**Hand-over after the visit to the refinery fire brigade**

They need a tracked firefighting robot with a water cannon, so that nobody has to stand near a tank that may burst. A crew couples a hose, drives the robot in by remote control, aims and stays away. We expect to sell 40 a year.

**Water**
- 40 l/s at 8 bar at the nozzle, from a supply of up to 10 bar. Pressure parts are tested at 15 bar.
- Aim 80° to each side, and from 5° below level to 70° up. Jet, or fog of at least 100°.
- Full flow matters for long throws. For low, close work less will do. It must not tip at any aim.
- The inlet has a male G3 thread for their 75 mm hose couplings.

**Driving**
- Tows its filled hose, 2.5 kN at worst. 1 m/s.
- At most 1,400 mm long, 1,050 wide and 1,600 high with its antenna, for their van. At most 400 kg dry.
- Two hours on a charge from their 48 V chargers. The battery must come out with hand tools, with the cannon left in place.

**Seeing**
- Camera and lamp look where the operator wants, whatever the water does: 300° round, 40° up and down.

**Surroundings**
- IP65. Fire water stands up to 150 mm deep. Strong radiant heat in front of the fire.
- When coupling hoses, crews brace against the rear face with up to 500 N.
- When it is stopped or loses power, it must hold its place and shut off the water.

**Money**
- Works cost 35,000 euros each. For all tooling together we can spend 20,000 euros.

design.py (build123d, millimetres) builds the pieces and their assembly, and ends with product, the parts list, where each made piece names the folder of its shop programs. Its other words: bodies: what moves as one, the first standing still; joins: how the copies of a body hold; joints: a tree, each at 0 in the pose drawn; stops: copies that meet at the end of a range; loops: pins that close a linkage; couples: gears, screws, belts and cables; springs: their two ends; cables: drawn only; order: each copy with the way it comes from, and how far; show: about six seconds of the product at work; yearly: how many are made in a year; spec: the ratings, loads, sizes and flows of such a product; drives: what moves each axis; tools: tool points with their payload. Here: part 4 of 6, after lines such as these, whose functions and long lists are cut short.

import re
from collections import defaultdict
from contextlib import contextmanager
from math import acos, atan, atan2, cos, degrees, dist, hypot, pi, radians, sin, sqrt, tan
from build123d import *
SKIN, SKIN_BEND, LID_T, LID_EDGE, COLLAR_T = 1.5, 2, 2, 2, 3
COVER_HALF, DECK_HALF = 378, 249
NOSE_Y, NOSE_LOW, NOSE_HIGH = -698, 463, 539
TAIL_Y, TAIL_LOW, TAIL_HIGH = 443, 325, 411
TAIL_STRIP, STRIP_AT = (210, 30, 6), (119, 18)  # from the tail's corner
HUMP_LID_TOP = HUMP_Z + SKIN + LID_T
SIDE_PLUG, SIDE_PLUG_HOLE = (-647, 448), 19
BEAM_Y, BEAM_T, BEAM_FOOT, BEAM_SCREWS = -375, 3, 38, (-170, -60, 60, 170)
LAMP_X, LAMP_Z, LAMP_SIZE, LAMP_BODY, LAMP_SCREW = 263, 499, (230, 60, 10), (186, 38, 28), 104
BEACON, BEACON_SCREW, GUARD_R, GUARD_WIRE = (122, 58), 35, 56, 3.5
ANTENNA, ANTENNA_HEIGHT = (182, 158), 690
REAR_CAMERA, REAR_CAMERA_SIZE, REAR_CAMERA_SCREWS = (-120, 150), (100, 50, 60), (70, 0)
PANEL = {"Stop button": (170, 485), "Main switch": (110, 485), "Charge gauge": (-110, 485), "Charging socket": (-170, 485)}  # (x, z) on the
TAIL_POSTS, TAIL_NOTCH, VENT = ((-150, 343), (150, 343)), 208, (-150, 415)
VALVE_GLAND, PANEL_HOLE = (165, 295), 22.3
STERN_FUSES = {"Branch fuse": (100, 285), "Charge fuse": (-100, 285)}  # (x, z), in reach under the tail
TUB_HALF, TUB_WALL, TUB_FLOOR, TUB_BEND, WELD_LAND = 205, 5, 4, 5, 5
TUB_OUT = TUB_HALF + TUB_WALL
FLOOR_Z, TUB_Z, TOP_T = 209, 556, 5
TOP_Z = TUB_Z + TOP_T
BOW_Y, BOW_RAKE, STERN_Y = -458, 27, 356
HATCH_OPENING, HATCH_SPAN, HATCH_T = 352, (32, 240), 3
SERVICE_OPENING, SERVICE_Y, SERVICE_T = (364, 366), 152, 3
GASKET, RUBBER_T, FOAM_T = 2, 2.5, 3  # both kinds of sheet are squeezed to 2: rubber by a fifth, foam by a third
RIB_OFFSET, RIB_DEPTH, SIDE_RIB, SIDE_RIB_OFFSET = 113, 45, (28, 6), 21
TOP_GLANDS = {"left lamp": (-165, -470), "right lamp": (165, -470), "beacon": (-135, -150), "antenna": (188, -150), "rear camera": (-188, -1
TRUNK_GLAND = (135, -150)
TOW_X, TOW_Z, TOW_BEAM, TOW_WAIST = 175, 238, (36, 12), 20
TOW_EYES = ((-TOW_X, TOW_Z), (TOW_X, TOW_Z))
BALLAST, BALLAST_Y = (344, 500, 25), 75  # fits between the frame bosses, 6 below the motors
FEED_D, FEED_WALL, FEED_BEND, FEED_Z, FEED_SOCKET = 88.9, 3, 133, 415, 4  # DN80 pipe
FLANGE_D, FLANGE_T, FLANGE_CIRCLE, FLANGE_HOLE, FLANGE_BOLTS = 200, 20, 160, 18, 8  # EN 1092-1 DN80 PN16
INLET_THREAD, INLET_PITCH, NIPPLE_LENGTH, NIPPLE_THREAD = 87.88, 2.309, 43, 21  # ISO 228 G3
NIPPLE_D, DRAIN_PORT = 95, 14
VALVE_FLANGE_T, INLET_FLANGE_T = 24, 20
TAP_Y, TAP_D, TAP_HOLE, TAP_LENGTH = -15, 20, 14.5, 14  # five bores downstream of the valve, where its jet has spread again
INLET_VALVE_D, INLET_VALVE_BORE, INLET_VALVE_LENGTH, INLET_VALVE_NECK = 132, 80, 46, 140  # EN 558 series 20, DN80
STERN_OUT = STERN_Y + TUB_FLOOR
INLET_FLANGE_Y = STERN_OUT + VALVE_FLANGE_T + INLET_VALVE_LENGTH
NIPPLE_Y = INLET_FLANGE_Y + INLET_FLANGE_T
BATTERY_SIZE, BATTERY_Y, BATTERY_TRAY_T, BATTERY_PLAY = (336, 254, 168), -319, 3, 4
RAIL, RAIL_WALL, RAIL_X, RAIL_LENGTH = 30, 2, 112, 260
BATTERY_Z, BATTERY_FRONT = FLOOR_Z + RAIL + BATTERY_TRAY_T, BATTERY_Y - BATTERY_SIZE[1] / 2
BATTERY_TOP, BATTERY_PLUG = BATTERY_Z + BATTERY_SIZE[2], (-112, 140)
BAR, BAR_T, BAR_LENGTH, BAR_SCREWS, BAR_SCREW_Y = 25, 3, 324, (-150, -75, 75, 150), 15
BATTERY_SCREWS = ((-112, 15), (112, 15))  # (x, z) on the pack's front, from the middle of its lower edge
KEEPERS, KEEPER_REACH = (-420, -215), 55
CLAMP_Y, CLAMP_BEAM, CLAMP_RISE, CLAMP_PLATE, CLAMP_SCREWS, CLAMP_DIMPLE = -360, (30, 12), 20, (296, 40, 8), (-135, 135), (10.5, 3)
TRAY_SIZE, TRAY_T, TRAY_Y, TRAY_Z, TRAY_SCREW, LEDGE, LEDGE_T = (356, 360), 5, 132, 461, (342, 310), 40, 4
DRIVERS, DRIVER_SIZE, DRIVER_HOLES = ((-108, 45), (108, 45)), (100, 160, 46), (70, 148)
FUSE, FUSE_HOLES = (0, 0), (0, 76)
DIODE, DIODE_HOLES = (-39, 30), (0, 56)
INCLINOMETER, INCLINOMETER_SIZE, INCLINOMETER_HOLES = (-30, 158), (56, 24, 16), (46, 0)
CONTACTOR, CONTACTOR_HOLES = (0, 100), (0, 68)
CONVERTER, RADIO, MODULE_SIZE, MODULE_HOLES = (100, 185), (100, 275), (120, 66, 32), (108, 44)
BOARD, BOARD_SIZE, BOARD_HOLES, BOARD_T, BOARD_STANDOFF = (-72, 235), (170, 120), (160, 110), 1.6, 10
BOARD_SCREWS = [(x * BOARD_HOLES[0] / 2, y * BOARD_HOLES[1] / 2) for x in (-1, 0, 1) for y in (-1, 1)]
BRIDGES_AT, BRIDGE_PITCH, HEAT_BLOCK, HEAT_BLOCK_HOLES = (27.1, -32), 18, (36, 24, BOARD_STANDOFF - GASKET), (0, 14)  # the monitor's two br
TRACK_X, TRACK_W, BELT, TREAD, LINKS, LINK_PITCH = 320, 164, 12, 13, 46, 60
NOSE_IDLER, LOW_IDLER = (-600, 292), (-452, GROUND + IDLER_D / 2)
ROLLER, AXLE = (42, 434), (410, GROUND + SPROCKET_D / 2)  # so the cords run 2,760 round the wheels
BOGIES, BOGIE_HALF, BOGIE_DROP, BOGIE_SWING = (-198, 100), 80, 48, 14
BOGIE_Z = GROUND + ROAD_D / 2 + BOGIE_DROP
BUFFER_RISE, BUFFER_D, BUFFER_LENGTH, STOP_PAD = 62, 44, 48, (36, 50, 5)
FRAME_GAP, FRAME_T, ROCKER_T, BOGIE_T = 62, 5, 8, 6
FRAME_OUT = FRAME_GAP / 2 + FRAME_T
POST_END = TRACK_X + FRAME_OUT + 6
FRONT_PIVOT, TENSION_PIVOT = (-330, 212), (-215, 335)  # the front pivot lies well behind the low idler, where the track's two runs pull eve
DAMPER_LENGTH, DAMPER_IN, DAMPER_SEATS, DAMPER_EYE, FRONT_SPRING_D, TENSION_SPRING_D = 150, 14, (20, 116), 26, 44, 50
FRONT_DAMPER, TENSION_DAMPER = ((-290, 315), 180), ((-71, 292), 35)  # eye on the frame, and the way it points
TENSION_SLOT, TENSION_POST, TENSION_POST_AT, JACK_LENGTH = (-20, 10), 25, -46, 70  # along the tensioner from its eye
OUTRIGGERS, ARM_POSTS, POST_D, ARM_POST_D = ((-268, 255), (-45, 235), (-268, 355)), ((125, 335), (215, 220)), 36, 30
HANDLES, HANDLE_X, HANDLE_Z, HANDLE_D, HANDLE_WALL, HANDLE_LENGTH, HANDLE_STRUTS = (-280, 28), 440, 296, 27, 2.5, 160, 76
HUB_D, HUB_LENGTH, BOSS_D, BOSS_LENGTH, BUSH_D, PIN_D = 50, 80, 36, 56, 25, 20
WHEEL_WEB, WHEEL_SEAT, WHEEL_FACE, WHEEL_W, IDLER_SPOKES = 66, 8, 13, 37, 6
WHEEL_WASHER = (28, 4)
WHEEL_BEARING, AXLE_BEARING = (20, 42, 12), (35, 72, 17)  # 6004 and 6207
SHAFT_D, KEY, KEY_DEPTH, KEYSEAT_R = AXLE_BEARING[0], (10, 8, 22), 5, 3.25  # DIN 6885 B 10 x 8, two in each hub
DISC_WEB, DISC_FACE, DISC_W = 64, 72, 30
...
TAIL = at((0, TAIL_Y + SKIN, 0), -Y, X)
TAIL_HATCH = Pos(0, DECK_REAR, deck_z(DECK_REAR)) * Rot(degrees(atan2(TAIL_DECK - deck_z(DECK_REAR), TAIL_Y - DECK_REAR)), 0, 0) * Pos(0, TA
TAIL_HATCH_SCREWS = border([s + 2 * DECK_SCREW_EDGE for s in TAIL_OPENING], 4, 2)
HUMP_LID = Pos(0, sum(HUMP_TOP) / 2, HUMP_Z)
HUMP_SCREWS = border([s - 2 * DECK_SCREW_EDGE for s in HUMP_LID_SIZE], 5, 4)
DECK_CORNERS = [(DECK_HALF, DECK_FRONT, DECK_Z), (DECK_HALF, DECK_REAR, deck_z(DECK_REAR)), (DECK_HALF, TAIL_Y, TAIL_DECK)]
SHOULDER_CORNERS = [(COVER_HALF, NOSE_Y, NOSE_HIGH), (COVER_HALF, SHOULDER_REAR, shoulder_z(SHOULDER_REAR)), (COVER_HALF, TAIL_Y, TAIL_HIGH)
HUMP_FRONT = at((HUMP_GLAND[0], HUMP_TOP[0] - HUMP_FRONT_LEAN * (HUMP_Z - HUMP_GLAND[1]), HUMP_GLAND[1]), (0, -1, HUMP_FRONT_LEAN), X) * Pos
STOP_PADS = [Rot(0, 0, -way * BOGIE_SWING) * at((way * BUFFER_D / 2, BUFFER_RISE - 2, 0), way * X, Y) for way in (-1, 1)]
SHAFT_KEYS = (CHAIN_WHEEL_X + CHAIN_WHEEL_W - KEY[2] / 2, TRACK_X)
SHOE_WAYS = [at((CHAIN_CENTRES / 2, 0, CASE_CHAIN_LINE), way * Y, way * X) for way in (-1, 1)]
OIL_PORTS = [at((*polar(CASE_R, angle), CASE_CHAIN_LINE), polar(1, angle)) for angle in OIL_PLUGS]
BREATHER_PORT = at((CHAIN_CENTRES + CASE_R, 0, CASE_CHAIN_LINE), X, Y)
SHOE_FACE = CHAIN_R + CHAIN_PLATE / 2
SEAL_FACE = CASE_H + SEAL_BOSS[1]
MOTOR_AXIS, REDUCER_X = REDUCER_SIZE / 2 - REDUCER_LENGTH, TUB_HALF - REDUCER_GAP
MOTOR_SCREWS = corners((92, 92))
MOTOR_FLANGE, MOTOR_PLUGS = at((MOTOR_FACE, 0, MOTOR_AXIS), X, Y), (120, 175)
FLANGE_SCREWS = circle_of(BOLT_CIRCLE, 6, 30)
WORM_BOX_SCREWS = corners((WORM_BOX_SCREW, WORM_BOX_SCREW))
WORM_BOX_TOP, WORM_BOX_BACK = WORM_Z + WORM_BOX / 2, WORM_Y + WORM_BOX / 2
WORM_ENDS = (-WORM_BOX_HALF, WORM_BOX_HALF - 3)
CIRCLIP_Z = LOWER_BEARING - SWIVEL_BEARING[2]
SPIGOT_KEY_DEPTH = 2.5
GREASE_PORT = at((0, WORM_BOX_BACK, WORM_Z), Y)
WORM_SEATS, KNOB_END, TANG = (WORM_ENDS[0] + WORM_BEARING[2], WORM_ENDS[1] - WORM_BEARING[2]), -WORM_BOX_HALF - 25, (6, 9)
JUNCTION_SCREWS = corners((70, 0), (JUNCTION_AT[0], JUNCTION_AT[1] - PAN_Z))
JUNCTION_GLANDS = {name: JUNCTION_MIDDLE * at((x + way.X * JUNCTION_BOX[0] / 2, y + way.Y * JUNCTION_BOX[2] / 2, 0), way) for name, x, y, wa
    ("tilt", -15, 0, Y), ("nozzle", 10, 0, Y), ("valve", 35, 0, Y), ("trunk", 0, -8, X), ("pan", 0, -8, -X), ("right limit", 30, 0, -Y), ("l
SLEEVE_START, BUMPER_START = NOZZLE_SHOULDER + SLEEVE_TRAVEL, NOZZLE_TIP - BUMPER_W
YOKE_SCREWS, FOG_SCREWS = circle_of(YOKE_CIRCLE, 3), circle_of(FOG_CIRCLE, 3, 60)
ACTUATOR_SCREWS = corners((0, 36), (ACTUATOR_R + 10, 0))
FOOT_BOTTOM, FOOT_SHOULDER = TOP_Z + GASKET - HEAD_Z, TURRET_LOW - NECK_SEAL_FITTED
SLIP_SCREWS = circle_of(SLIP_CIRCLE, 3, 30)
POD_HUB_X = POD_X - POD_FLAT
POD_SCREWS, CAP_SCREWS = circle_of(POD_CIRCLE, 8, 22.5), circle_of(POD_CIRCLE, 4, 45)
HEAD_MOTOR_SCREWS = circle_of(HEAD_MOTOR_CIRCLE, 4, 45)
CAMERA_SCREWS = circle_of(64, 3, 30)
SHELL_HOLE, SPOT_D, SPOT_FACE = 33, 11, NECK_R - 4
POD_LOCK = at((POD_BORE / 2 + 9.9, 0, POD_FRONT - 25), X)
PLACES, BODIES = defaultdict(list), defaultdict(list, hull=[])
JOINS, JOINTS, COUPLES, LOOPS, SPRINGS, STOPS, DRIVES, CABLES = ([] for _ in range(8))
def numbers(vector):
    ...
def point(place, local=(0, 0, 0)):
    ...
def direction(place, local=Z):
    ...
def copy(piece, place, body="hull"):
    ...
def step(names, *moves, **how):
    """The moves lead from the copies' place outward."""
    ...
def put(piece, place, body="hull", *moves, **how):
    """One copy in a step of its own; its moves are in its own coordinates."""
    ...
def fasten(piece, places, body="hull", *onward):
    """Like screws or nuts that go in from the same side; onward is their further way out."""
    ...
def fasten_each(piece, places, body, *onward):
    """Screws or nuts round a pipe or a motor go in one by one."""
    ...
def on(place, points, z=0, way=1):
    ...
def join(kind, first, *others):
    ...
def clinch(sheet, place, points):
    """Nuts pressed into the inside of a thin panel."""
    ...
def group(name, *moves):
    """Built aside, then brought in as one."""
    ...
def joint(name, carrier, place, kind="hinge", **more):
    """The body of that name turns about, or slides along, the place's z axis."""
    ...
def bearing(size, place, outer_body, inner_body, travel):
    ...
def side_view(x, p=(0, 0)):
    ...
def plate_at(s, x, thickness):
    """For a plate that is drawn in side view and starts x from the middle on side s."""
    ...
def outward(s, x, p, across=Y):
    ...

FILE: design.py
def build_tub():
    """Gives its two sides. Every thread that goes through its walls is put in with sealant."""
    floor, ribs = put("Tub floor", Pos()), []
    sides = [put("Tub side", plate_at(s, TUB_HALF, TUB_WALL), "hull", Z * s * 30) for s in SIDES.values()]
    join("weld", put("Tow beam", at((0, STERN_Y, TOW_Z), -Y, X), "hull", Y * 400), floor, *sides)
    for s, side in zip(SIDES.values(), sides):
        join("weld", side, *[put(boss, outward(s, TUB_HALF, p), "hull", -Z * 60) for boss, p in zip(("Frame boss", "Frame boss", "Weld boss"), OUTRIGGERS)])
        for way in (-1, 1):
            ribs.append(put("Side rib", at((s * TUB_HALF, OUTRIGGERS[2][0] + way * SIDE_RIB_OFFSET, 0), s * Y, -s * X), "hull", Y * 400))
            join("weld", side, ribs[-1])
    rails = [put("Battery rail", at((s * RAIL_X, BATTERY_Y - RAIL_LENGTH / 2, FLOOR_Z + RAIL / 2), Y, X), "hull", -Y * 400) for s in SIDES.values()]
    join("weld", floor, *sides, *ribs, *rails)
    join("weld", floor, put("Ballast plate", Pos(0, BALLAST_Y, FLOOR_Z), "hull", Z * 400))
    join("weld", put("Battery tray", Pos(0, BATTERY_Y, BATTERY_Z), "hull", Z * 400), *rails)
    join("weld", put("Clamp beam", Pos(0, CLAMP_Y, BATTERY_TOP + CLAMP_RISE), "hull", Z * 150), *sides)
    for s, side in zip(SIDES.values(), sides):
        join("weld", side, put("Tray ledge", at((s * TUB_HALF, TRAY_Y, TRAY_Z), -s * Y, -s * X), "hull", X * 10, -Y * 150))
        join("weld", side, *[put("Battery keeper", at((s * TUB_HALF, y, BATTERY_TOP + BATTERY_PLAY), s * Y, -s * X), "hull", Y * 180) for y in KEEPERS])
    pipe = put("Feed pipe", at((0, MONITOR_Y, FEED_Z + FEED_BEND + FEED_RISE), -Z, Y), "hull", -X * 50, -Z * 250)
    join("weld", pipe, floor, put("Valve flange", INLET, "hull", Z * 30), put("Tap boss", TAP, "hull", Z * 10, Y * 160))
    join("weld", floor, *[put("Tail post", at((x, STERN_OUT, z), Y), "hull", Z * 30) for x, z in TAIL_POSTS])
    with group("tub top", Z * 80):
        top = put("Top plate", Pos(0, 0, TUB_Z))
        join("weld", top, *[put("Top rib", at((0, MONITOR_Y + way * RIB_OFFSET + TUB_WALL / 2, TUB_Z), -Y, X), "hull", -Y * 30) for way in (-1, 1)])
        join("weld", top, *[put("Weld boss", place, "hull", -Z * 20) for place in on(Pos(0, MONITOR_Y), FLANGE_HOLES, TUB_Z)])
    flange = put("Feed flange", Pos(0, MONITOR_Y, TOP_Z), "hull", Z * 40)
    join("weld", top, floor, *sides, *ribs, flange)
    join("weld", pipe, flange)
    fasten("Tow eye", [at((x, STERN_OUT, z), Y, X) for x, z in TOW_EYES])
    fasten("Cable gland", [at((x, STERN_OUT, z), Y) for x, z in (*PANEL.values(), VALVE_GLAND)])
    fasten("Cable gland", on(Pos(), TOP_GLANDS.values(), TOP_Z))
    fasten("Cable gland", [HEAD_GLAND])
    fasten("Trunk gland", [Pos(*TRUNK_GLAND, TOP_Z)])
    fasten("Vent plug", [at((VENT[0], STERN_OUT, VENT[1]), Y)])
    fasten("Pressure transmitter", [TRANSMITTER], "hull", Z * 200)
    fasten("Drain valve", [INLET * at((-FLANGE_D / 2, 0, DRAIN_PORT), -X, Y)])
    for piece, (x, z) in STERN_FUSES.items():
        put(piece, at((x, STERN_OUT, z), Y), "hull", Z * 45)
        step([copy("Panel nut", at((x, STERN_Y, z), -Y))], -Y * 60, Z * 320)
    return sides


def build_inlet():
    """The valve is clamped between the stern's pad and the flange of the hose's nipple. Its spring shuts it."""
    name = "inlet valve"
    valve = [copy("Inlet valve", INLET_VALVE), copy("Inlet valve disc", INLET_VALVE, name)]
    step(valve, Y * 70)
    flange = INLET * Pos(0, 0, VALVE_FLANGE_T + INLET_VALVE_LENGTH)
    with group("inlet", Y * 30):
        join("weld", put("Inlet flange", flange), put("Inlet nipple", flange * Pos(0, 0, INLET_FLANGE_T), "hull", Z * 20))
    fasten("Washer M16", on(flange, FLANGE_HOLES, INLET_FLANGE_T))
    fasten("Hex bolt M16x90", on(flange, FLANGE_HOLES, INLET_FLANGE_T + WASHER[16][2]))
    joint(name, "hull", INLET_VALVE * at((0, 0, 0), X), range=[0, 90])
    DRIVES.append({"joint": name, "by": valve, "rated": 25, "peak": 30, "speed": 12})


def build_wheels(place, hub, wheel, carrier, name):
    """A pair of wheels, clamped on a live axle that runs in two bearings. Gives the outer wheel."""
    seat = HUB_LENGTH / 2 - WHEEL_BEARING[2]
    first = bearing(6004, place * at((0, 0, -seat), -Z), carrier, name, 20)
    axle = put("Wheel axle", place, name, Z * 130)
    second = bearing(6004, place * Pos(0, 0, seat), carrier, name, 60)
    join("press", hub, first[0], second[0])
    join("press", axle, first[1], second[1])
    for way in sorted((-1, 1), key=lambda w: w * place.position.X):
        end = place * at((0, 0, 0), way * Z, X)
        put("Wheel spacer", end * Pos(0, 0, HUB_LENGTH / 2), name, Z * 40)
        outer = put(wheel, end * Pos(0, 0, WHEEL_WEB), name, Z * 40)
        put("Wheel washer", end * Pos(0, 0, WHEEL_WEB + WHEEL_SEAT), name, Z * 10)
        join("glue", axle, *fasten("Hex bolt M8x20", [end * Pos(0, 0, WHEEL_WEB + WHEEL_SEAT + WHEEL_WASHER[1])], name))  # thread locker
    joint(name, carrier, place)
    return name, outer


def build_rocker(piece, place, stations, name, *damper, pads=()):
    """A welded plate with its pivot boss, bushes and wheel hubs. Gives its stop pads and its wheels."""
    plate = put(piece, place, name)
    boss = put("Pivot boss", place, name, Z * 45)
    hubs = [put("Wheel hub", place * Pos(*p), name, Z * 55) for p, _, _ in stations]
    pads = [put("Stop pad", place * pad, name, -Z * 5, X * 50) for pad in pads]
    join("weld", plate, boss, *hubs, *pads)
    join("press", boss, *[put("Pivot bush", place * at((0, 0, way * BOSS_LENGTH / 2), way * Z), name, Z * 25) for way in (-1, 1)])
    put("Pivot sleeve", place, "hull", Z * 70)
    if damper:
        build_damper(*damper, name)
    return pads, [build_wheels(place * Pos(*p), hub, wheel, name, wheel_name) for (p, wheel, wheel_name), hub in zip(stations, hubs)]


def through_bolt(s, place, d, length, half=FRAME_OUT, body="hull"):
    fasten(f"Hex bolt M{d}x{length}", [place * at((0, 0, -s * half), -s * Z)], body)
    fasten(f"Lock nut M{d}", [place * at((0, 0, s * half), s * Z)], body)


def build_damper(s, damper, pivot, kind, spring, arm):
    """Hangs a coil damper on the arm, and gives the arm its hinge with the range of the damper's stroke. The spring holds the rod out on its stop."""
    (eye, angle), x, body, rod = damper, s * TRACK_X, f"{arm} damper", f"{arm} rod"
    place, ear = at((x, *eye), (0, *polar(1, angle)), X), polar(DAMPER_LENGTH, angle, eye)
    parts = [copy(f"{kind} body", place, body), copy(f"{kind} rod", place, rod), copy(spring, place * Pos(0, 0, DAMPER_SEATS[0]), body)]
    step(parts, direction(place, -Z * 40))
    through_bolt(s, side_view(x, ear), 10, 40, 12, rod)
    for way in (-1, 1):
        put("Damper spacer", at((x, *eye), way * X), "hull", Z * 20)
    a, b = dist(pivot, eye), dist(pivot, ear)
    opening = lambda length: degrees(acos((a * a + b * b - length * length) / (2 * a * b)))
    joint(arm, "hull", side_view(x, pivot), range=[round(opening(DAMPER_LENGTH + d) - opening(DAMPER_LENGTH), 2) for d in (-DAMPER_IN, 0)], holds_by="load")
    joint(body, "hull", side_view(x, eye))
    joint(rod, body, place, "slide", range=[-DAMPER_IN, 0])
    LOOPS.append({"between": [rod, arm], "at": [x, *ear], "axis": [1, 0, 0]})
    SPRINGS.append({"copy": parts[2], "from": [body, point(place, Z * DAMPER_SEATS[0])], "to": [rod, point(place, Z * DAMPER_SEATS[1])]})


def build_side_frame(side, s):
    """Gives the wheels that the track turns, and the posts of the rear arm."""
    x, wheels = s * TRACK_X, []
    with group(f"{side} side frame", s * X * 60):
        plates = [put("Frame plate", plate_at(s, TRACK_X - FRAME_OUT, FRAME_T))]
        slot_way = Vector(0, *minus(*OUTRIGGERS[:2])).normalized()
        posts = [put(piece, outward(s, TUB_OUT, p, slot_way), "hull", Z * 100) for piece, p in zip(("Slotted outrigger", "Outrigger", "Outrigger"), OUTRIGGERS)]
        arm_posts = [put("Arm post", at((s * ARM_X, *p), -s * X, Z), "hull", -Z * 30) for p in ARM_POSTS]
        jack = at((x, *TENSION_DAMPER[0]), (0, *polar(-1, TENSION_DAMPER[1])), X)
        posts.append(put("Tension post", jack * at((0, 0, -TENSION_POST_AT), X, Z), "hull", Z * s * 30))
        plates.append(put("Frame plate", plate_at(s, TRACK_X + FRAME_GAP / 2, FRAME_T), "hull", s * Z * 60))
        for plate in plates:
            join("weld", plate, *posts, *arm_posts)
        with group(f"{side} tension screw", direction(jack, Z * 200)):
            put("Hex bolt M12x70", jack * Pos(0, 0, DAMPER_EYE / 2 + JACK_LENGTH))
            put("Thin nut M12", jack * Pos(0, 0, TENSION_POST / 2 - TENSION_POST_AT), "hull", -Z * 50)
        for y in HANDLES:
            struts = [put("Handle strut", at((s * (TRACK_X + FRAME_OUT), y + way * HANDLE_STRUTS / 2, HANDLE_Z), -s * Y, s * X), "hull", X * 20) for way in (-1, 1)]
            join("weld", plates[1], *struts)
            handle = put("Handle", at((s * HANDLE_X, y - HANDLE_LENGTH / 2, HANDLE_Z), Y), "hull", Z * 130)
            join("weld", handle, *struts)
            join("press", handle, *[put("Handle plug", at((s * HANDLE_X, y + way * HANDLE_LENGTH / 2, HANDLE_Z), way * Y), "hull", Z * 20) for way in (-1, 1)])
        for k, y in enumerate(BOGIES):
            name, pivot = f"{side} bogie {k + 1}", side_view(x, (y, BOGIE_Z))
            with group(f"{side} bump stop {k + 1}", -Z * 120):
                sleeve = put("Pivot sleeve", pivot * Pos(0, BUFFER_RISE))
                stop = put("Bump stop", pivot * Pos(0, BUFFER_RISE, -BUFFER_LENGTH / 2), "hull", Z * 60)
            join("glue", sleeve, stop)
            through_bolt(s, pivot * Pos(0, BUFFER_RISE), 12, 90)
            with group(name, -Z * 110):
                pads, pair = build_rocker("Bogie plate", pivot, [((way * BOGIE_HALF, -BOGIE_DROP), "Road wheel", f"{side} road wheel {2 * k + 1 + (way > 0)}") for way in (-1, 1)], name, pads=STOP_PADS)
            through_bolt(s, pivot, 12, 90)
            joint(name, "hull", pivot, range=[-BOGIE_SWING, BOGIE_SWING], holds_by="load")
            STOPS.extend({"joint": name, "at": way * BOGIE_SWING, "between": [pad, stop]} for way, pad in zip((-1, 1), pads))
            wheels += pair
        for name, piece, pivot, damper, strut, stations, move in (
                (f"{side} front frame", "Front rocker", FRONT_PIVOT, FRONT_DAMPER, ("Damper", "Front spring"), [(NOSE_IDLER, "Idler", f"{side} nose idler"), (LOW_IDLER, "Idler", f"{side} low idler")], -Y * 280),
                (f"{side} tension arm", "Tension arm", TENSION_PIVOT, TENSION_DAMPER, ("Tensioner", "Tension spring"), [(ROLLER, "Top roller", f"{side} top roller")], Z * 150)):
            with group(name, move):
                wheels += build_rocker(piece, side_view(x, pivot), [(minus(p, pivot), *rest) for p, *rest in stations], name, s, damper, pivot, *strut)[1]
            through_bolt(s, side_view(x, pivot), 12, 90)
            through_bolt(s, side_view(x, damper[0]), 10, 85)
    fasten("Hex bolt M16x170", [outward(s, POST_END, p) for p in OUTRIGGERS])
    return wheels, arm_posts


def build_axle_bearing(plate, piece, place, body, name, oil=False):
    """Gives the housing and the bearing's outer ring."""
    join("press", plate, *fasten("Dowel", on(place, HOUSING_DOWELS, HOUSING_T - DOWEL_LENGTH)))
    with group(name, direction(place, Z * 30)):
        housing = put(piece, place)
        rings = bearing(6207, place, "hull", body, -25)
        if oil:
            put("Housing seal", place * Pos(0, 0, HOUSING_RECESS[1] / 2), "hull", -Z * 10)
    fasten("Cap screw M5x25", on(place, HOUSING_SCREWS, HOUSING_T), "hull", direction(place, Z * 30), -Z * 70)
    return housing, rings[0]


def put_keys(shaft, z, body):
    for angle in (0, 180):
        put("Shaft key", shaft * Rot(0, 0, angle) * Pos(SHAFT_D / 2 - KEY_DEPTH, 0, z), body, X * 15)


def build_chain_case(side, place):
    with group(f"{side} chain case", direction(place, Z * 230)):
        join("press", put("Chain case", place), put("Axle seal", place * at((0, 0, SEAL_FACE), -Z), "hull", -Z * 15))
        fasten("Breather", [place * BREATHER_PORT])
        for k, way in enumerate(SHOE_WAYS):
            with group(f"{side} shoe screw {k + 1}", direction(place * way, Z * 30)):
                bolt = put("Hex bolt M8x60", place * way * Pos(0, 0, SHOE_FACE + SHOE[1] - SHOE_SOCKET + SHOE_BOLT))
                put("Nut M8", place * way * Pos(0, 0, CASE_R + CASE_BULGE), "hull", -Z * 35)
            join("press", bolt, put("Chain shoe", place * way * at((0, 0, SHOE_FACE), -Y, X), "hull", -Y * 12, -Z * 40))  # pushed on, so that it stays while the case is fitted
        for port in OIL_PORTS:
            fasten("Oil plug", [place * port])


def clamp_shaft_end(shaft, place, body):
    put("End washer", place * Pos(0, 0, AXLE_BEARING[2]), body, Z * HOUSING_NECK[1])
    join("glue", shaft, *fasten("Hex bolt M12x25", [place * Pos(0, 0, AXLE_BEARING[2] + 4)], body, direction(place, Z * 30)))  # thread locker


def build_reducer(side, s):
    """It comes in through the bow hatch, before either motor."""
    mount = outward(s, REDUCER_X, DRIVE, -Y)
    with group(f"{side} reducer", -s * X * 33, -Y * 160, Z * 6, -s * X * 72, -Y * 750):
        parts = [copy("Reducer", mount), copy("Reducer output", outward(s, REDUCER_X, DRIVE, CHAIN_WAY), f"{side} reducer output"), copy("Reducer input", mount * MOTOR_FLANGE, f"{side} motor")]
        step(parts)
        put("Reducer gasket", mount, "hull", Z * 40)
    fasten("Button screw M6x16", on(mount, REDUCER_SCREWS, REDUCER_GAP + TUB_WALL))
    return parts


def build_track_drive(side, s, wall, reducer):
    track, output, rotor = f"{side} track", f"{side} reducer output", f"{side} motor"
    flange, shaft = outward(s, REDUCER_X, DRIVE, -Y) * MOTOR_FLANGE, outward(s, 0, AXLE, CHAIN_WAY)
    motor = [copy("Track motor", flange), copy("Track motor shaft", flange, rotor)]
    step(motor, -Y * 37, Z * 6, -s * X * 34, -Y * 700)
    for place in on(flange, MOTOR_SCREWS, 12):
        fasten("Hex bolt M8x25", [place], "hull", *[s * X * 35, Z * 40, -Y * 750] * (s * (place.position - flange.position).X > 0))
    inner, outer = at((s * TUB_HALF, *AXLE), -s * X, Y), outward(s, ARM_X + ARM_T, AXLE)
    housing, ring = build_axle_bearing(wall, "Bearing housing", inner, track, f"{side} inner axle bearing", oil=True)
    axle = put("Sprocket shaft", shaft, track, Z * 40)
    clamp_shaft_end(axle, inner, track)
    join("press", housing, ring, put("End cover", inner * Pos(0, 0, HOUSING_NECK[1] - END_COVER[1]), "hull", Z * 20))
    put_keys(shaft, SHAFT_KEYS[0], track)
    chain_wheels = []
    for piece, bore, p, body in (("Drive wheel", REDUCER_SHAFT, DRIVE, output), ("Chain wheel", SHAFT_D, AXLE, track)):
        place = outward(s, CHAIN_WHEEL_X, p, CHAIN_WAY)
        chain_wheels.append(put(piece, place, body, Z * (28 if body == output else 220)))
        fasten("Set screw M6x10", [place * at((0, bore / 2 + 10, 5), Y)], body, direction(place, Y * 30), s * X * 60)
    chain = put("Chain", shaft * Pos(0, 0, CHAIN_WHEEL_X + CHAIN_LINE), in_place="wound")
    join("press", wall, *fasten("Short dowel", on(shaft, CASE_DOWELS, TUB_HALF)))
    put("Case gasket", shaft * Pos(0, 0, TUB_OUT), "hull", Z * 230)
    build_chain_case(side, shaft * Pos(0, 0, TUB_OUT + GASKET))
    fasten("Cap screw M5x35", on(shaft, CASE_SCREWS, CASE_FACE))
    wheels, arm_posts = build_side_frame(side, s)
    middle = shaft * Pos(0, 0, TRACK_X)
    inward = middle * at((0, 0, 0), -Z, X)
    put("Seal sleeve", shaft, track, Z * 200)
    put("Shaft seal", inward * Pos(0, 0, DISC_FACE + SLEEVE_RECESS[1] / 2), track, -Z * 200)
    put("Sprocket disc", inward, track, -Z * 200)
    put("Long spacer", inward, track, -Z * 180)
    put_keys(shaft, SHAFT_KEYS[1], track)
    sprocket = put("Sprocket", at((s * TRACK_X, *AXLE), X, CHAIN_WAY), track, Z * s * 130)
    put("Long spacer", middle, track, Z * 110)
    disc = put("Sprocket disc", middle, track, Z * 70)
    put("Short spacer", middle, track, Z * 40)
    arm = put("Rear arm", plate_at(s, ARM_X, ARM_T), "hull", s * Z * 24)
    for post, (y, z) in zip(arm_posts, ARM_POSTS):
        join("press", post, *fasten("Dowel", [outward(s, ARM_X + ARM_T - DOWEL_LENGTH, (y, z + ARM_DOWEL))]))
    fasten("Hex bolt M12x25", [outward(s, ARM_X + ARM_T, p) for p in ARM_POSTS])
    build_axle_bearing(arm, "Outer housing", outer, track, f"{side} outer axle bearing")
    clamp_shaft_end(axle, outer, track)
    belt = put("Track", side_view(s * TRACK_X), in_place="wound")  # endless: it goes on from the side with the tension screw backed off and the outer wheels off
    joint(track, "hull", side_view(s * TRACK_X, AXLE))
    joint(output, "hull", side_view(s * TUB_HALF, DRIVE))
    joint(rotor, "hull", flange)
    COUPLES.append({"follows": output, "drive": track, "between": chain_wheels, "belt": chain})
    COUPLES.append({"follows": rotor, "drive": output, "ratio": REDUCER_RATIO, "between": reducer[:0:-1], "unit": True})
    COUPLES.extend({"follows": name, "drive": track, "between": [wheel, sprocket if "top" in name else disc], "belt": belt} for name, wheel in wheels)
    DRIVES.append({"joint": track, "by": motor, "rated": 105, "peak": 200, "speed": 720, "brake": True})


def build_electrics():
    tray, top = Pos(0, TRAY_Y, TRAY_Z), TRAY_Z + TRAY_T
    with group("electrics", Y * (SERVICE_Y - TRAY_Y), Z * 130):
        put("Electrics tray", tray)
        block = put("Heat block", Pos(*HEAT_BLOCK_AT, top), "hull", Z * 20)
        fasten("Button screw M4x12", on(Pos(), HEAT_BLOCK_SCREWS, TRAY_Z, -1))
        join("glue", block, put("Thermal pad", Pos(*HEAT_BLOCK_AT, top + HEAT_BLOCK[2]), "hull", Z * 20))
        for piece, places in (("Motor driver", DRIVERS), ("Main fuse", [FUSE]), ("Charge diode", [DIODE]), ("Inclinometer", [INCLINOMETER]), ("Contactor", [CONTACTOR]), ("Converter", [CONVERTER]), ("Radio", [RADIO])):
            for p in places:
                put(piece, Pos(*p, top), "hull", Z * 20)
        fasten("Button screw M4x8", on(Pos(), MODULE_SCREWS, top + 3))
        fasten("Board pillar", on(Pos(*BOARD), BOARD_SCREWS, top))
        put("Control board", Pos(*BOARD, top + BOARD_STANDOFF), "hull", Z * 20)
        fasten("Cap screw M3x8", on(Pos(*BOARD), BOARD_SCREWS, top + BOARD_STANDOFF + BOARD_T))
    fasten("Button screw M4x10", on(tray, corners(TRAY_SCREW), TRAY_T))


def build_feet():
    """Of the monitor and of the head; gives the head's, and the rotor of its slip ring."""
    foot = Pos(0, MONITOR_Y, FOOT_FLANGE_Z)
    put("Flange gasket", foot * Pos(0, 0, -GASKET), "hull", Z * 20)
    with group("monitor base", Z * 30):
        flange = put("Feed flange", foot)
        neck = put("Monitor neck", foot, "hull", Z * 30)
        join("weld", neck, flange, put("Pipe flange", PAN * at((0, 0, SWIVEL_END), -Z, X), "hull", -Z * 20))
    fasten("Hex bolt M16x60", on(foot, FLANGE_HOLES, FLANGE_T))
    put("Foot gasket", Pos(0, HEAD_Y, TOP_Z), "hull", Z * 20)
    with group("head foot", Z * 30):
        foot, ceiling = put("Head foot", HEAD), HEAD * Pos(0, 0, FOOT_CEILING)
        slip_ring = [copy("Slip ring", ceiling), copy("Slip ring rotor", ceiling, "head pan")]
        step(slip_ring, -Z * 90)
        fasten("Button screw M4x10", on(ceiling, SLIP_SCREWS, -SLIP_FLANGE[1], -1), "hull", -Z * 70)
    fasten("Cap screw M6x20", on(Pos(0, HEAD_Y), FOOT_SCREWS, TUB_Z, -1), "hull", -Z * 330)
    return foot, slip_ring[1]


def lay_gasket(gasket, place, screws):
    put(gasket, place, "hull", Z * 30)
    fasten("Spacer ring", on(place, screws))


def build_battery():
    """The pack slides in under the nose of the finished robot."""
    put("Battery", Pos(0, BATTERY_Y, BATTERY_Z), "hull", -Y * 560)
    clamp = Pos(0, CLAMP_Y, BATTERY_TOP)
    with group("battery clamp", -Y * 120, -Z * 20, -Y * 200):
        join("glue", put("Clamp plate", clamp * Pos(0, 0, GASKET)), put("Clamp pad", clamp, "hull", -Z * 10))
    for k, x in enumerate(CLAMP_SCREWS):
        with group(f"clamp screw {k + 1}", Z * 30, -Y * 175, -Z * 110, -Y * 150):
            put("Hex bolt M10x40", clamp * Pos(x, 0, GASKET + CLAMP_PLATE[2] - CLAMP_DIMPLE[1] - 0.5 + 40))
            put("Nut M10", clamp * Pos(x, 0, CLAMP_RISE + CLAMP_BEAM[1]), "hull", -Z * 40)
    bar = at((0, BATTERY_FRONT, BATTERY_Z), -X, -Y)
    put("Battery bar", bar, "hull", X * 300)
    fasten("Cap screw M5x8", on(Pos(), [(x, BATTERY_FRONT - BAR_SCREW_Y) for x in BAR_SCREWS], BATTERY_Z + BAR_T), "hull", -Y * 300)
    fasten("Cap screw M5x8", on(at((0, BATTERY_FRONT, BATTERY_Z), -Y, X), BATTERY_SCREWS, BAR_T), "hull", -Y * 300)
    lay_gasket("Hatch gasket", BOW, HATCH_SCREWS)
    put("Bow hatch", BOW * Pos(0, 0, GASKET), "hull", Z * 30)
    fasten("Seal screw M4x10", on(BOW, HATCH_SCREWS, GASKET + HATCH_T))


def build_cover():
    service = Pos(0, SERVICE_Y, TOP_Z)
    lay_gasket("Service gasket", service, SERVICE_SCREWS)
    with group("cover", Z * 350):
        deck = put("Deck frame", DECK)
        clinch(deck, DECK, DECK_SCREWS)
        sides = [put(f"{side.capitalize()} cover side", Pos(), "hull", (s * X + Z) * 20) for side, s in SIDES.items()]
        nose = put("Nose panel", Pos(), "hull", -Y * 30)
        with group("tail slope", (Y + Z) * 20):
            slope = put("Tail slope", Pos())
            clinch(slope, TAIL_HATCH, TAIL_HATCH_SCREWS)
        tail, beam = put("Tail plate", TAIL, "hull", -Z * 20), put("Cover beam", Pos(), "hull", -Z * 200)
        with group("hump", Z * 20):
            hump = put("Hump", Pos())
            clinch(hump, HUMP_LID, HUMP_SCREWS)
        join("weld", deck, *sides, nose, slope, beam, hump)
        for side in sides:
            join("weld", side, nose, slope, tail)
        join("weld", slope, tail)
        for s in SIDES.values():
            end, top, inner = (Vector(s * x, y, z) for x, y, z in (SHOULDER_CORNERS[2], SHOULDER_CORNERS[1], DECK_CORNERS[2]))
            shoulder = at(end, s * (inner - end).cross(top - end), top - end)
            join("glue", slope, put("Tail strip", shoulder * Pos(STRIP_AT[0], -s * STRIP_AT[1], SKIN), "hull", Z * 10))
        for s, side in zip(SIDES.values(), sides):
            join("press", side, put("Blanking plug", outward(s, COVER_HALF + SKIN, SIDE_PLUG), "hull", Z * 15))
            lamp = at((s * LAMP_X, NOSE_Y - SKIN, LAMP_Z), -Y, X)
            parts = [copy("Light bar", lamp), copy("Light bar lens", lamp * Pos(0, 0, LAMP_SIZE[2] - 5))]
            step(parts, -Y * 40)
            join("glue", *parts)  # bonded by the lamp's maker
            fasten("Button screw M5x8", on(lamp, corners((2 * LAMP_SCREW, 0)), -SKIN, -1), "hull", Y * 80, -Z * 150)
        for piece, place, nut in (("Trunk gland", HUMP_FRONT, "Gland nut"), *[(piece, at((x, TAIL_Y + SKIN, z), Y), "Panel nut") for piece, (x, z) in PANEL.items()]):
            put(piece, place, "hull", Z * 45)
            put(nut, place * at((0, 0, -SKIN), -Z), "hull", Z * 60)
    fasten("Cap screw M5x8", on(Pos(), [(x, BEAM_Y + BEAM_FOOT - 14) for x in BEAM_SCREWS], TOP_Z + BEAM_T))
    fasten("Button screw M8x16", [at((x, TAIL_Y + SKIN, z), Y) for x, z in TAIL_POSTS])
    put("Service lid", service * Pos(0, 0, GASKET), "hull", Z * 4, Y * 520)
    fasten("Seal screw M4x10", on(service, SERVICE_SCREWS, GASKET + SERVICE_T), "hull", Z * 200)
    put("Hose coupling", at((0, NIPPLE_Y + NIPPLE_LENGTH - NIPPLE_THREAD, FEED_Z), Y, X), "hull", Z * 40)
    lid = copy("Deck lid", DECK * Pos(0, 0, SKIN))
    step([lid], Z * 42, -Y * 30, Z * 80)
    put("Tail hatch", TAIL_HATCH * Pos(0, 0, SKIN), "hull", Z * 20)
    with group("hump lid", Z * 30):
        put("Hump lid", HUMP_LID * Pos(0, 0, SKIN))
        beacon, antenna = (Pos(*p, HUMP_LID_TOP) for p in (BEACON, ANTENNA))
        parts = [copy(f"Beacon {part}", beacon) for part in ("base", "lens", "guard")]
        step(parts, Z * 20)
        join("glue", *parts[:2])  # the beacon comes whole, its lens and guard fixed by its maker
        join("press", *parts[::2])
        fasten("Button screw M4x10", on(beacon, circle_of(2 * BEACON_SCREW, 3, 30), -LID_T, -1))
        put("Antenna", antenna, "hull", Z * 20)
        fasten("Thin nut M12", on(antenna, [(0, 0)], -LID_T, -1))
        rear = Pos(*REAR_CAMERA, HUMP_LID_TOP)
        put("Rear camera", rear, "hull", Z * 20)
        fasten("Button screw M4x10", on(rear, corners(REAR_CAMERA_SCREWS), -LID_T, -1))
    for place, screws in ((DECK, DECK_SCREWS), (TAIL_HATCH, TAIL_HATCH_SCREWS), (HUMP_LID, HUMP_SCREWS)):
        fasten("Button screw M4x6", on(place, screws, SKIN + LID_T))
    collar = copy("Deck collar", DECK * Pos(*HEAD_HOLE, SKIN + LID_T))
    step([collar], Z * 120)
    join("glue", lid, collar)

def build_swivel(name, place, drum_body, spigot_body, way, reach, *moves):
    """Drum, spigot, worm drive, limit switches and stop; way is the side of the drum that the motor takes."""
    worm_body, keyed = f"{name} worm", place * Rot(0, 0, 90)
    axle = place * at((0, WORM_Y, WORM_Z), way * X, -Y)
    with group(f"{name} swivel", *moves):
        drum = put("Swivel drum", place, drum_body)
        upper = bearing(61914, place * Pos(0, 0, -DRUM_LIP - THRUST_BEARING[2]), drum_body, spigot_body, -95)
        join("press", drum, put("Drum seal", place * Pos(0, 0, -DRUM_SEAL[2]), drum_body, Z * 15))
        spigot = put("Spigot", keyed, spigot_body, Z * 110)
        put("Spigot key", keyed * Pos(SWIVEL_BEARING[0] / 2 - SPIGOT_KEY_DEPTH, 0, WORM_Z), spigot_body, X * 4, -Z * 80)
        wheel = put("Worm wheel", keyed * Pos(0, 0, WORM_Z), spigot_body, -Z * 85)
        lower = bearing(61814, place * Pos(0, 0, CIRCLIP_Z), drum_body, spigot_body, -45)
        join("snap", put("Circlip", place * Pos(0, 0, CIRCLIP_Z - 2.5), spigot_body, -Z * 35), spigot)
        for z in SPIGOT_SEALS:
            put("Swivel seal", place * Pos(0, 0, z), spigot_body, in_place="opened")
        cover = put("Swivel cover", place, drum_body, -Z * 50)
        fasten("Stud M6x35", on(place, FLANGE_SCREWS, -DRUM_LENGTH - 25, -1), drum_body)
        join("press", drum, upper[0])
        join("press", cover, lower[0])
        join("press", spigot, upper[1], lower[1])
        worm = put("Worm", axle, worm_body, Z * 100, lead=WORM_LEAD, at=point(axle))
        for z, travel in ((WORM_ENDS[0], -40), (WORM_SEATS[1], 20)):
            rings = bearing(7003, axle * Pos(0, 0, z), drum_body, worm_body, travel)
            join("press", worm, rings[1])
            join("press", drum, rings[0])
        near, far = axle * Pos(0, 0, WORM_BOX_HALF), axle * at((0, 0, -WORM_BOX_HALF), -Z, -X)
        motor = [copy("Monitor motor", near, drum_body), copy("Monitor motor shaft", near, worm_body)]
        step(motor, direction(near, Z * 20))
        with group(f"{name} worm cap", direction(far, Z * 30)):
            join("press", put("Worm cap", far, drum_body), put("Worm seal", far * Pos(0, 0, WORM_CAP_T - WORM_SEAL[2]), drum_body, Z * 10))
        for end in (near, far):
            fasten_each("Cap screw M4x12", on(end, WORM_BOX_SCREWS, WORM_CAP_T), drum_body)
        knob = far * Pos(0, 0, WORM_CAP_T + 1)
        put("Hand knob", knob, worm_body, Z * 25)
        fasten("Set screw M5x5", [knob * at((9.98, 0, 6), X)], worm_body)
        for sensor in on(place, corners((2 * SENSOR_X, 0), (0, SENSOR_SCREW)), WORM_BOX_TOP):
            put("Limit sensor", sensor, drum_body, Y * 40)
            fasten("Cap screw M3x12", [sensor * Pos(0, 0, SENSOR_H)], drum_body)
        put("Stop block", place * Pos(0, 0, WORM_BOX_TOP), drum_body, Y * 40)
        fasten("Cap screw M5x25", on(place, STOP_SCREWS, WORM_BOX_TOP + STOP_T), drum_body)
        fasten("Grease nipple", [place * GREASE_PORT], drum_body)
    joint(worm_body, drum_body, axle)
    joint(name, "hull" if drum_body == "hull" else spigot_body, place, range=[-reach, reach])
    COUPLES.append({"follows": worm_body, "drive": name, "ratio": -WORM_TEETH, "between": [worm, wheel]})
    return motor


def seal_flange(place, body):
    put("Flange seal", place * Pos(0, 0, REGISTER_H + FACE_GROOVE_DEPTH / 2), body, -Z * 10)


def set_limits(place, body, reach):
    fasten("Cap screw M6x16", on(place, [polar(RING_CIRCLE / 2, 90 + way * (reach + 30)) for way in (-1, 1)], SWIVEL_TOP), body)


def build_monitor():
    pan, tilt, sleeve = "monitor pan", "monitor tilt", "nozzle sleeve"
    seal_flange(PAN * at((0, 0, SWIVEL_END), -Z, X), "hull")
    motor = build_swivel(pan, PAN, "hull", pan, -1, PAN_RANGE, Z * 30)
    DRIVES.append({"joint": pan, "by": motor, "rated": 60, "peak": 100, "speed": 24})
    fasten_each("Nut M6", on(PAN, FLANGE_SCREWS, SWIVEL_END - PIPE_FLANGE_T, -1), "hull")
    with group("junction box", Y * 3, Z * 90):
        put("Junction box", JUNCTION)
        put("Box bracket", BRACKET, "hull", Z * 10)
        fasten("Button screw M5x10", on(BRACKET, JUNCTION_SCREWS, BRACKET_T))
        for name, gland in JUNCTION_GLANDS.items():
            fasten("Trunk gland" if name == "trunk" else "Cable gland", [JUNCTION * gland])
    fasten("Button screw M5x10", on(BRACKET, [(x, WORM_Z + 20) for x in BOX_SCREWS], 0, -1))
    start = Vector(0, MONITOR_Y, LOOP_Z)
    with group("loop", Z * 30):
        pipes = [put("Pipe flange", PAN * Pos(0, 0, SWIVEL_TOP), pan), put("Riser bend", at(start, Z, RUN), pan, Z * 20),
                 put("Elbow", at(start + Z * RISER_BEND + RUN * (RISER_BEND + RUN_LENGTH), RUN, Z), pan, Z * 20),
                 put("Elbow", at((-U_REACH, TILT_Y, TILT_Z - PIPE_BEND), Z, X), pan, Z * 20), put("Pipe flange", TILT * Pos(0, 0, SWIVEL_TOP), pan, -Z * 20)]
        for a, b in zip(pipes, pipes[1:]):
            join("weld", a, b)
        stem = put("Stem riser", at((0, MONITOR_Y, RISER_FOOT), Z, RUN), pan, Z * 50)
        join("weld", pipes[1], stem)
        for place in (PAN, TILT):
            seal_flange(place * Pos(0, 0, SWIVEL_TOP), pan)
        join("clamp", stem, put("Stem clip", STEM_CLIP, pan, in_place="opened"))
        join("clamp", pipes[1], put("Loop clip", RUN_CLIP, pan, in_place="opened"))
    fasten_each("Hex bolt M6x20", on(PAN, FLANGE_SCREWS, SWIVEL_TOP + PIPE_FLANGE_T), pan)
    set_limits(PAN, pan, PAN_RANGE)
    motor = build_swivel(tilt, TILT, tilt, pan, 1, TILT_RANGE, X * 30)
    DRIVES.append({"joint": tilt, "by": motor, "rated": 60, "peak": 100, "speed": 10})
    fasten_each("Hex bolt M6x20", on(TILT, FLANGE_SCREWS, SWIVEL_TOP + PIPE_FLANGE_T), pan)
    set_limits(TILT, pan, TILT_RANGE)
    ends = (TILT * at((0, 0, SWIVEL_END), -Z, X), NOZZLE * at((0, 0, NOZZLE_BASE), -Z, X))
    with group("nozzle elbow", X * 30):
        elbow = put("Elbow", TILT * at((0, 0, SWIVEL_END - FLANGE_REACH), -Z, X), tilt)
        join("weld", elbow, *[put("Pipe flange", end, tilt, -Z * 20) for end in ends])
        for end in ends:
            seal_flange(end, tilt)
    fasten_each("Nut M6", on(ends[0], FLANGE_SCREWS, PIPE_FLANGE_T), tilt)
    turned = NOZZLE * Rot(0, 0, ACTUATOR_AT)
    with group("nozzle", direction(NOZZLE, Z * 30)):
        barrel = put("Nozzle body", NOZZLE, tilt)
        for z in NOZZLE_SEALS:
            put("Sleeve seal", NOZZLE * Pos(0, 0, z), tilt, in_place="opened")
        for z in GUIDE_RINGS:
            put("Guide ring", NOZZLE * Pos(0, 0, z), tilt, in_place="opened")
        put("Baffle", NOZZLE, tilt, Z * 130)
        join("glue", barrel, *fasten("Cap screw M10x140", [NOZZLE * Pos(0, 0, BAFFLE_FACE - 3)], tilt))  # thread locker
        with group("sleeve", direction(NOZZLE, Z * 110)):
            put("Nozzle sleeve", turned, sleeve)
            put("Nozzle bumper", NOZZLE * Pos(0, 0, BUMPER_START), sleeve, Z * 25)
            put("Fog ring", turned * Pos(0, 0, SLEEVE_FACE), sleeve, Z * 15)
            fasten("Button screw M4x10", on(turned, FOG_SCREWS, SLEEVE_FACE + FOG_T), sleeve)
            put("Sleeve yoke", turned * Pos(0, 0, SLEEVE_NECK - YOKE_T), sleeve, -Z * 75)
            fasten("Button screw M4x10", on(turned, YOKE_SCREWS, SLEEVE_NECK - YOKE_T, -1), sleeve)
    base, seat = NOZZLE * Pos(0, 0, FLANGE_BACK), turned * Pos(0, 0, FLANGE_BACK)
    for p in FLANGE_SCREWS[1:5]:
        fasten("Hex bolt M6x20", on(base, [p], 0, -1), tilt, direction(base, (0, p[1] * 1.2, 0)))
    with group("nozzle drive", X * 60):
        put("Nozzle bracket", base, tilt)
        actuator = [copy("Nozzle actuator", seat, tilt), copy("Nozzle actuator rod", seat * Pos(ACTUATOR_R, 0), sleeve)]
        step(actuator, direction(NOZZLE, Z * 20))
        fasten("Button screw M5x10", on(seat, ACTUATOR_SCREWS, -YOKE_T, -1), tilt)
    fasten("Hex bolt M6x25", on(base, FLANGE_SCREWS[::5], -YOKE_T, -1), tilt)
    fasten("Cap screw M6x12", [turned * Pos(ACTUATOR_R, 0, SLEEVE_NECK)], sleeve)
    joint(sleeve, tilt, NOZZLE * Pos(0, 0, SLEEVE_START), "slide", range=[-SLEEVE_TRAVEL, 0])
    DRIVES.append({"joint": sleeve, "by": actuator, "rated": 400, "peak": 500, "speed": 5})
    for piece, z in (("Stem union", UNION_Z), ("Sprinkler valve", VALVE_Z), ("Spray tube", VALVE_Z + VALVE_H), ("Deflector", STEM_TOP), ("Dome nut M8", STEM_TOP + DEFLECTOR_T)):
        put(piece, at((0, MONITOR_Y, z), Z, RUN), pan, Z * 55)


def build_head_motor(place, pinion_place, name):
    """A gearmotor on the motor plate, with its pinion."""
    motor = [copy("Head motor", place, "head pan"), copy("Head motor shaft", Location(place.position, pinion_place.orientation), name)]
    step(motor, direction(place, -Z * 30))
    fasten("Cap screw M3x8", on(place, HEAD_MOTOR_SCREWS, MOTOR_PLATE_T), "head pan")
    pinion = put("Head pinion", pinion_place, name, Z * 25)
    fasten("Set screw M4x6", [pinion_place * at((SHAFT_FLAT + 6, 0, GEAR_FACE + 5), X)], name)
    joint(name, "head pan", place)
    return motor, pinion


def build_head_gear(place, body, travel):
    gear = put("Head gear", place, body, Z * travel)
    fasten("Set screw M5x8", [place * at((-SET_FLAT - 8, 0, GEAR_SCREW), -X)], body)
    return gear


def build_pod(s):
    tilt, place = "head tilt", PODS * at((s * POD_X, 0, 0), -Y, -s * X)
    hub, front, rear = PODS * at((s * POD_HUB_X, 0, 0), -s * X, -s * Y), place * Pos(0, 0, POD_FRONT), place * at((0, 0, POD_REAR), -Z, X)
    with group("lamp pod" if s > 0 else "camera pod", direction(PANNED, s * X * 30)):
        put("Pod tube", place, tilt)
        put("Pod hub", hub, tilt, Z * 15)
        fasten("Cap screw M4x12", on(hub, corners(POD_HUB_SCREWS), POD_HUB_X - SHELL_HALF - 5.5), tilt)
        put("Pod cap", rear, tilt, Z * 15)
        fasten("Button screw M4x12", on(rear, CAP_SCREWS, 5), tilt)
        if s > 0:
            put("Spot lamp", front, tilt, Z * 70)
            with group("lamp front", direction(front, Z * 30)):
                join("glue", put("Lamp bezel", front, tilt), put("Lamp glass", front, tilt, -Z * 30))
            for angle in (90, 210, 330):
                fasten("Set screw M4x6", [front * at((*polar(POD_D / 2 + 6, angle), -9), polar(1, angle))], tilt)
        else:
            wiper = front * Pos(*WIPER_AT) * Rot(0, 0, WIPER_PARK)
            with group("camera front", direction(front, Z * 120)):
                join("glue", put("Camera bezel", front, tilt), put("Camera window", front * Pos(0, 0, BEZEL_T - WINDOW_T), tilt, Z * 20))
                motor = [copy("Wiper motor", wiper, tilt), copy("Wiper motor shaft", wiper, "wiper")]
                step(motor, direction(front, -Z * 25))
                put("Zoom camera", front * Pos(0, 0, -3), tilt, -Z * 60)
                fasten("Cap screw M3x8", on(front, CAMERA_SCREWS, -6, -1), tilt)
            fasten("Button screw M4x16", on(front, POD_SCREWS, BEZEL_T), tilt)
            with group("wiper", direction(front, Z * 15)):
                arm = put("Wiper arm", wiper * Pos(0, 0, WIPER_SEAT), "wiper")
                join("glue", arm, put("Wiper blade", wiper * Pos(0, 0, WIPER_SEAT), "wiper", -Z * 10))
            fasten("Lock nut M3", [wiper * Pos(0, 0, WIPER_SEAT + WIPER_T)], "wiper")
            joint("wiper", tilt, wiper, range=[-WIPER_SWEEP, 0])
            DRIVES.append({"joint": "wiper", "by": motor, "rated": 0.1, "peak": 0.2, "speed": 120})
        fasten("Set screw M4x10", [place * POD_LOCK], tilt)
    fasten("Set screw M5x20", [hub * at((0, SET_FLAT + 20, HUB_SCREW), Y)], tilt)


def build_head(foot, slip_rotor):
    """The shells are put on the turret's flange, and hubs, caps and bezels on the pods, with liquid gasket, which is not drawn"""
    pan, tilt, width = "head pan", "head tilt", HEAD_BEARING[2]
    join("press", foot, put("Neck seal", HEAD * Pos(0, 0, FOOT_SHOULDER), "hull", Z * 70))
    with group("turret", Z * 70):
        turret = put("Head turret", PANNED, pan)
        rings = [bearing(6005, PANNED * Pos(0, 0, z), pan, "hull", travel) for z, travel in ((TURRET_LOW, -25), (GEAR_SEAT - width, 20))]
        join("press", turret, put("Dowel", PANNED * Pos(0, PAN_STOP_R, FOOT_TOP - STOP_DEPTH + 0.5), pan, Z * 35))
        for s in SIDES.values():
            join("press", turret, *fasten("Short dowel", [PANNED * at((s * (TURRET_FLAT - DOWEL_GRIP), y, TURRET_SCREW_Z), s * X) for y in TURRET_DOWELS], pan))
        join("press", turret, *fasten("Motor post", on(PANNED, MOTOR_POSTS, NECK_END + TURRET_T), pan))
        put("Home sensor", PANNED * Pos(0, -PAN_STOP_R, FOOT_TOP + HOME_GAP), pan, Z * 30)
        fasten("Sensor nut", [PANNED * Pos(0, -PAN_STOP_R, NECK_END + TURRET_T)], pan)
    join("press", turret, *[r[0] for r in rings])
    join("press", foot, *[r[1] for r in rings])
    gears = [build_head_gear(HEAD * at((0, 0, GEAR_SEAT), Z, Y), "hull", 30)]
    with group("head motors", Z * 40):
        plate = put("Motor plate", PANNED, pan)
        put("Terminal block", PANNED * Pos(*TERMINALS, MOTOR_PLATE_Z), pan, Z * 20)
        fasten("Cap screw M3x8", on(PANNED, corners(TERMINAL_HOLES, TERMINALS), MOTOR_PLATE_Z + 4), pan)
        motors = [build_head_motor(PANNED * at((0, GEAR_CENTRES, MOTOR_PLATE_Z), -Z, Y), PANNED * at((0, GEAR_CENTRES, GEAR_SEAT + GEAR_LENGTH + 0.5), -Z, Y) * Rot(0, 0, -HEAD_PAN * GEAR_RATIO), f"{pan} motor"),
                  build_head_motor(PANNED * at((MOTOR_PLATE_X, -GEAR_CENTRES, 0), X, Y), PANNED * at((TILT_GEAR_X - GEAR_LENGTH - 0.5, -GEAR_CENTRES, 0), X, -Y) * Rot(0, 0, -HEAD_DIP * GEAR_RATIO), f"{tilt} motor")]
        put("Tilt home sensor", TILT_HOME, pan, Z * 15)
        fasten("Cap screw M3x12", [TILT_HOME * Pos(0, 0, SENSOR_H)], pan)
    fasten_each("Button screw M5x8", on(PANNED, MOTOR_POSTS, MOTOR_PLATE_Z), pan)
    join("press", put("Drive sleeve", PANNED * Pos(0, 0, FOOT_CEILING + 1), pan, Z * 160), plate, slip_rotor)
    for side, s in SIDES.items():
        with group(f"{side} head shell", direction(PANNED, s * X * 200)):
            shell = put(f"{side.capitalize()} head shell", PANNED, pan)
            side_face = PANNED * at((s * SHELL_HALF, 0, 0), s * X, Z)
            join("press", shell, bearing(6805, side_face * Pos(0, 0, -TILT_SEAT), pan, tilt, 20)[0], put("Tilt seal", side_face * Pos(0, 0, -TILT_SEAL[2]), pan, Z * 10),
                 put("Stop pin", side_face * Pos(-TILT_STOP_R, 0, STOP_DEPTH - TILT_PIN), pan, Z * 15))
            if s > 0:
                join("glue", shell, put("Seam gasket", PANNED * side_view(0), pan, -Z * 10))
                with group("tilt shaft", direction(PANNED, -X * 110)):
                    shaft = put("Tilt shaft", PODS * at((0, 0, 0), X, -Z), tilt)
                    gears.append(build_head_gear(PODS * at((TILT_GEAR_X, 0, 0), -X, -Y), tilt, -60))
                    join("press", shaft, put("Grommet", PODS * at((0, 0, -HEAD_BEARING[0] / 2), -Z), tilt, Z * 15))
                for p in TIES:
                    put("Shell tie", PANNED * at((0, *p), X), pan, -Z * 90)
                fasten("Button screw M5x20", [PANNED * at((SHELL_HALF, *p), X) for p in TIES], pan)
        fasten("Button screw M5x20", [PANNED * at((s * SPOT_FACE, y, TURRET_SCREW_Z), s * X) for y in TURRET_SCREWS], pan)
    fasten("Button screw M5x20", [PANNED * at((-SHELL_HALF, *p), -X) for p in TIES], pan)
    for s in SIDES.values():
        build_pod(s)
    joint(pan, "hull", HEAD, range=[-HEAD_PAN_RANGE - HEAD_PAN, HEAD_PAN_RANGE - HEAD_PAN])
    joint(tilt, pan, PANNED * at((0, 0, 0), -X), range=[HEAD_DIP - HEAD_TILT_RANGE, HEAD_DIP + HEAD_TILT_RANGE])
    for name, gear, (motor, pinion), way, speed in zip((pan, tilt), gears, motors, (-1, 1), (20, 15)):
        COUPLES.append({"follows": f"{name} motor", "drive": name, "ratio": way * GEAR_RATIO, "between": [pinion, gear]})
        DRIVES.append({"joint": name, "by": motor, "rated": 5, "peak": 8, "speed": speed, "brake": True})


RUN, JET = Vector(*polar(1, 180 + RUN_ANGLE)), Vector(0, *polar(1, 180 - ELEVATION))
PAN = Pos(0, MONITOR_Y, PAN_Z)
TILT = at((SWIVEL_END - FLANGE_REACH - PIPE_BEND, TILT_Y, TILT_Z), -X, JET)
NOZZLE = at((0, TILT_Y, TILT_Z), JET, X)
BRACKET = PAN * at((0, WORM_BOX_BACK + BRACKET_T, 0), -Y, X)
JUNCTION = BRACKET * Pos(JUNCTION_AT[0], JUNCTION_AT[1] - PAN_Z)
HEAD = Pos(0, HEAD_Y, HEAD_Z)
HEAD_GLAND = at((0, HEAD_Y, TUB_Z), -Z)  # it hangs in the tub, so that it is tightened once the head's foot is down
PANNED = HEAD * Rot(0, 0, HEAD_PAN)
PODS = PANNED * Rot(HEAD_DIP, 0, 0)
TILT_HOME = PANNED * at((HOME_X, 0, HOME_Z), -X, Y)
INLET = at((0, STERN_OUT, FEED_Z), Y, Z)
INLET_VALVE = at((0, INLET_FLANGE_Y - INLET_VALVE_LENGTH / 2, FEED_Z), Y, X)
TAP = at((FEED_D / 2, TAP_Y, FEED_Z), X, Y)
TRANSMITTER = TAP * Pos(0, 0, TAP_LENGTH)
STEM_CLIP = Pos(0, MONITOR_Y, STEM_CLIP_AT[0]) * Rot(0, 0, STEM_CLIP_AT[1])
RUN_CLIP = at(Vector(0, MONITOR_Y, LOOP_Z + RISER_BEND) + RUN * RUN_CLIP_AT, -RUN, Z)

tub_sides = build_tub()
reducers = [build_reducer(side, s) for side, s in SIDES.items()]
for (side, s), wall, gearbox in zip(SIDES.items(), tub_sides, reducers):
    build_track_drive(side, s, wall, gearbox)
build_inlet()
build_electrics()
head_foot = build_feet()
build_cover()
build_monitor()
build_head(*head_foot)
build_battery()


def copies(piece, part):
    return [place * part for place in PLACES[piece]]


# ======== What each piece is ========

RED, BLACK, BRIGHT = "#c2161d paint", "black paint", "aluminium"
STEEL, SHEET, STAINLESS, ALLOY, ALLOY_SHEET, RUBBER = "mild steel S235", "steel DC01", "stainless steel 304", "aluminium 6061-T6", "aluminium 5052-H32", "rubber EPDM"
OIL_RUBBER = "rubber NBR"
MADE = {
    (STEEL, RED): ["Tub floor", "Ballast plate", "Tub side", "Top plate", "Top rib", "Side rib", "Weld boss", "Frame boss", "Tow beam", "Tail post", "Battery rail", "Battery tray", "Battery keeper", "Clamp beam", "Tray ledge", "Cover beam", "Frame plate",
                   "Outrigger", "Slotted outrigger", "Arm post", "Tension post", "Handle", "Handle strut", "Bogie plate", "Stop pad", "Front rocker", "Tension arm", "Pivot boss", "Wheel hub", "Rear arm"],
    (SHEET, RED): ["Right cover side", "Left cover side", "Nose panel", "Tail slope", "Tail plate", "Deck frame", "Hump"],
    (STEEL, "zinc steel"): ["Battery bar", "Wheel spacer", "Damper spacer", "Long spacer", "Short spacer", "End washer"],
    ("steel C45", "zinc steel"): ["Wheel axle", "Wheel washer", "Sprocket"],
    ("alloy steel 42CrMo4", "zinc steel"): ["Sprocket shaft"],
    ("alloy steel 42CrMo4", "steel"): ["Worm"],
    (STAINLESS, RED): ["Feed pipe", "Feed flange", "Valve flange", "Tap boss", "Monitor neck", "Pipe flange", "Riser bend", "Stem riser"],
    (STAINLESS, "stainless steel"): ["Pivot sleeve", "Tilt shaft", "Wiper arm"],
    ("stainless steel 420", "stainless steel"): ["Seal sleeve"],
    (STAINLESS, BLACK): ["Nozzle bracket", "Sleeve yoke", "Fog ring", "Deflector"],
    ("phosphor bronze", "bronze"): ["Pivot bush"],
    ("brass C360", "brass"): ["Head gear", "Head pinion"],
    ("acetal (POM)", "black plastic"): ["Chain shoe"],
    (ALLOY, BRIGHT): ["Road wheel", "Top roller", "Sprocket disc", "Shell tie", "Motor post"],
    (ALLOY, BLACK): ["Idler", "Nozzle body", "Baffle", "Nozzle sleeve", "Spray tube"],  # the wetted ones are hard anodised first
    (ALLOY, RED): ["Bearing housing", "Outer housing", "Chain case", "Swivel drum", "Spigot", "Swivel cover", "Nozzle bumper", "Head foot", "Head turret", "Pod hub", "Pod tube", "Pod cap", "Camera bezel", "Lamp bezel",
                   "Inlet flange", "Inlet nipple"],  # spigot, cover, turret and inlet too
    (ALLOY_SHEET, RED): ["Deck lid", "Hump lid", "Tail hatch", "Bow hatch", "Service lid", "Worm cap", "Stop block"],
    (ALLOY_SHEET, BRIGHT): ["Electrics tray", "Motor plate", "Box bracket", "Clamp plate", "Heat block"],
    ("aluminium A356", RED): ["Right head shell", "Left head shell"],
    (RUBBER, "black rubber"): ["Flange gasket", "Foot gasket", "Seam gasket", "Deck collar", "Clamp pad", "Tail strip"],
    (OIL_RUBBER, "black rubber"): ["Case gasket", "Reducer gasket"],
    ("foam", "black rubber"): ["Hatch gasket", "Service gasket"],  # closed-cell EPDM
    ("FR4", "green plastic"): ["Control board"],
}


def thread(d, start, end, male=False, pitch=None):
    return {"male": male, "d": d, "pitch": pitch or PITCH[d], "from": numbers(start), "to": numbers(end)}


def sockets(d, place, points, depth):
    """Tapped holes that go into a face, which looks along the place's z axis."""
    return [thread(d, point(place, p), point(place, (*p, -depth))) for p in points]


def unit(name, finish, grams=None, threads=None, material=None):
    return {key: value for key, value in (("bought", name), ("finish", finish), ("grams", grams), ("threads", threads), ("material", material)) if value}


UNDERSIDE = Rot(180, 0, 0)
PANEL_THREAD = [thread(22, (0, 0, 0), (0, 0, -14), True, 1)]
TRACK_MOTOR, REDUCER = "brushless motor 48 V 1.5 kW 3000 rpm with encoder and spring brake", "right-angle planetary reducer 25:1, size 90, 160 N m rated and 290 peak, sealed output"
MONITOR_MOTOR, HEAD_MOTOR = "DC gear motor 24 V 65 W 180 rpm 3.5 N m with Hall encoder, IP67", "DC gear motor 24 V 6 W 8 rpm 2.5 N m with encoder and brake, 37 mm"
ACTUATOR, WIPER_MOTOR = "linear actuator 24 V 400 N, 20 mm stroke, with end switches", "wiper gear motor 24 V 1 W with end stops and park switch"
DAMPER, TENSIONER = "coil damper, 150 mm between eyes, spring 50 N/mm and 106 mm free", "track tensioner strut, 150 mm between eyes, spring 215 N/mm and 113 mm free"
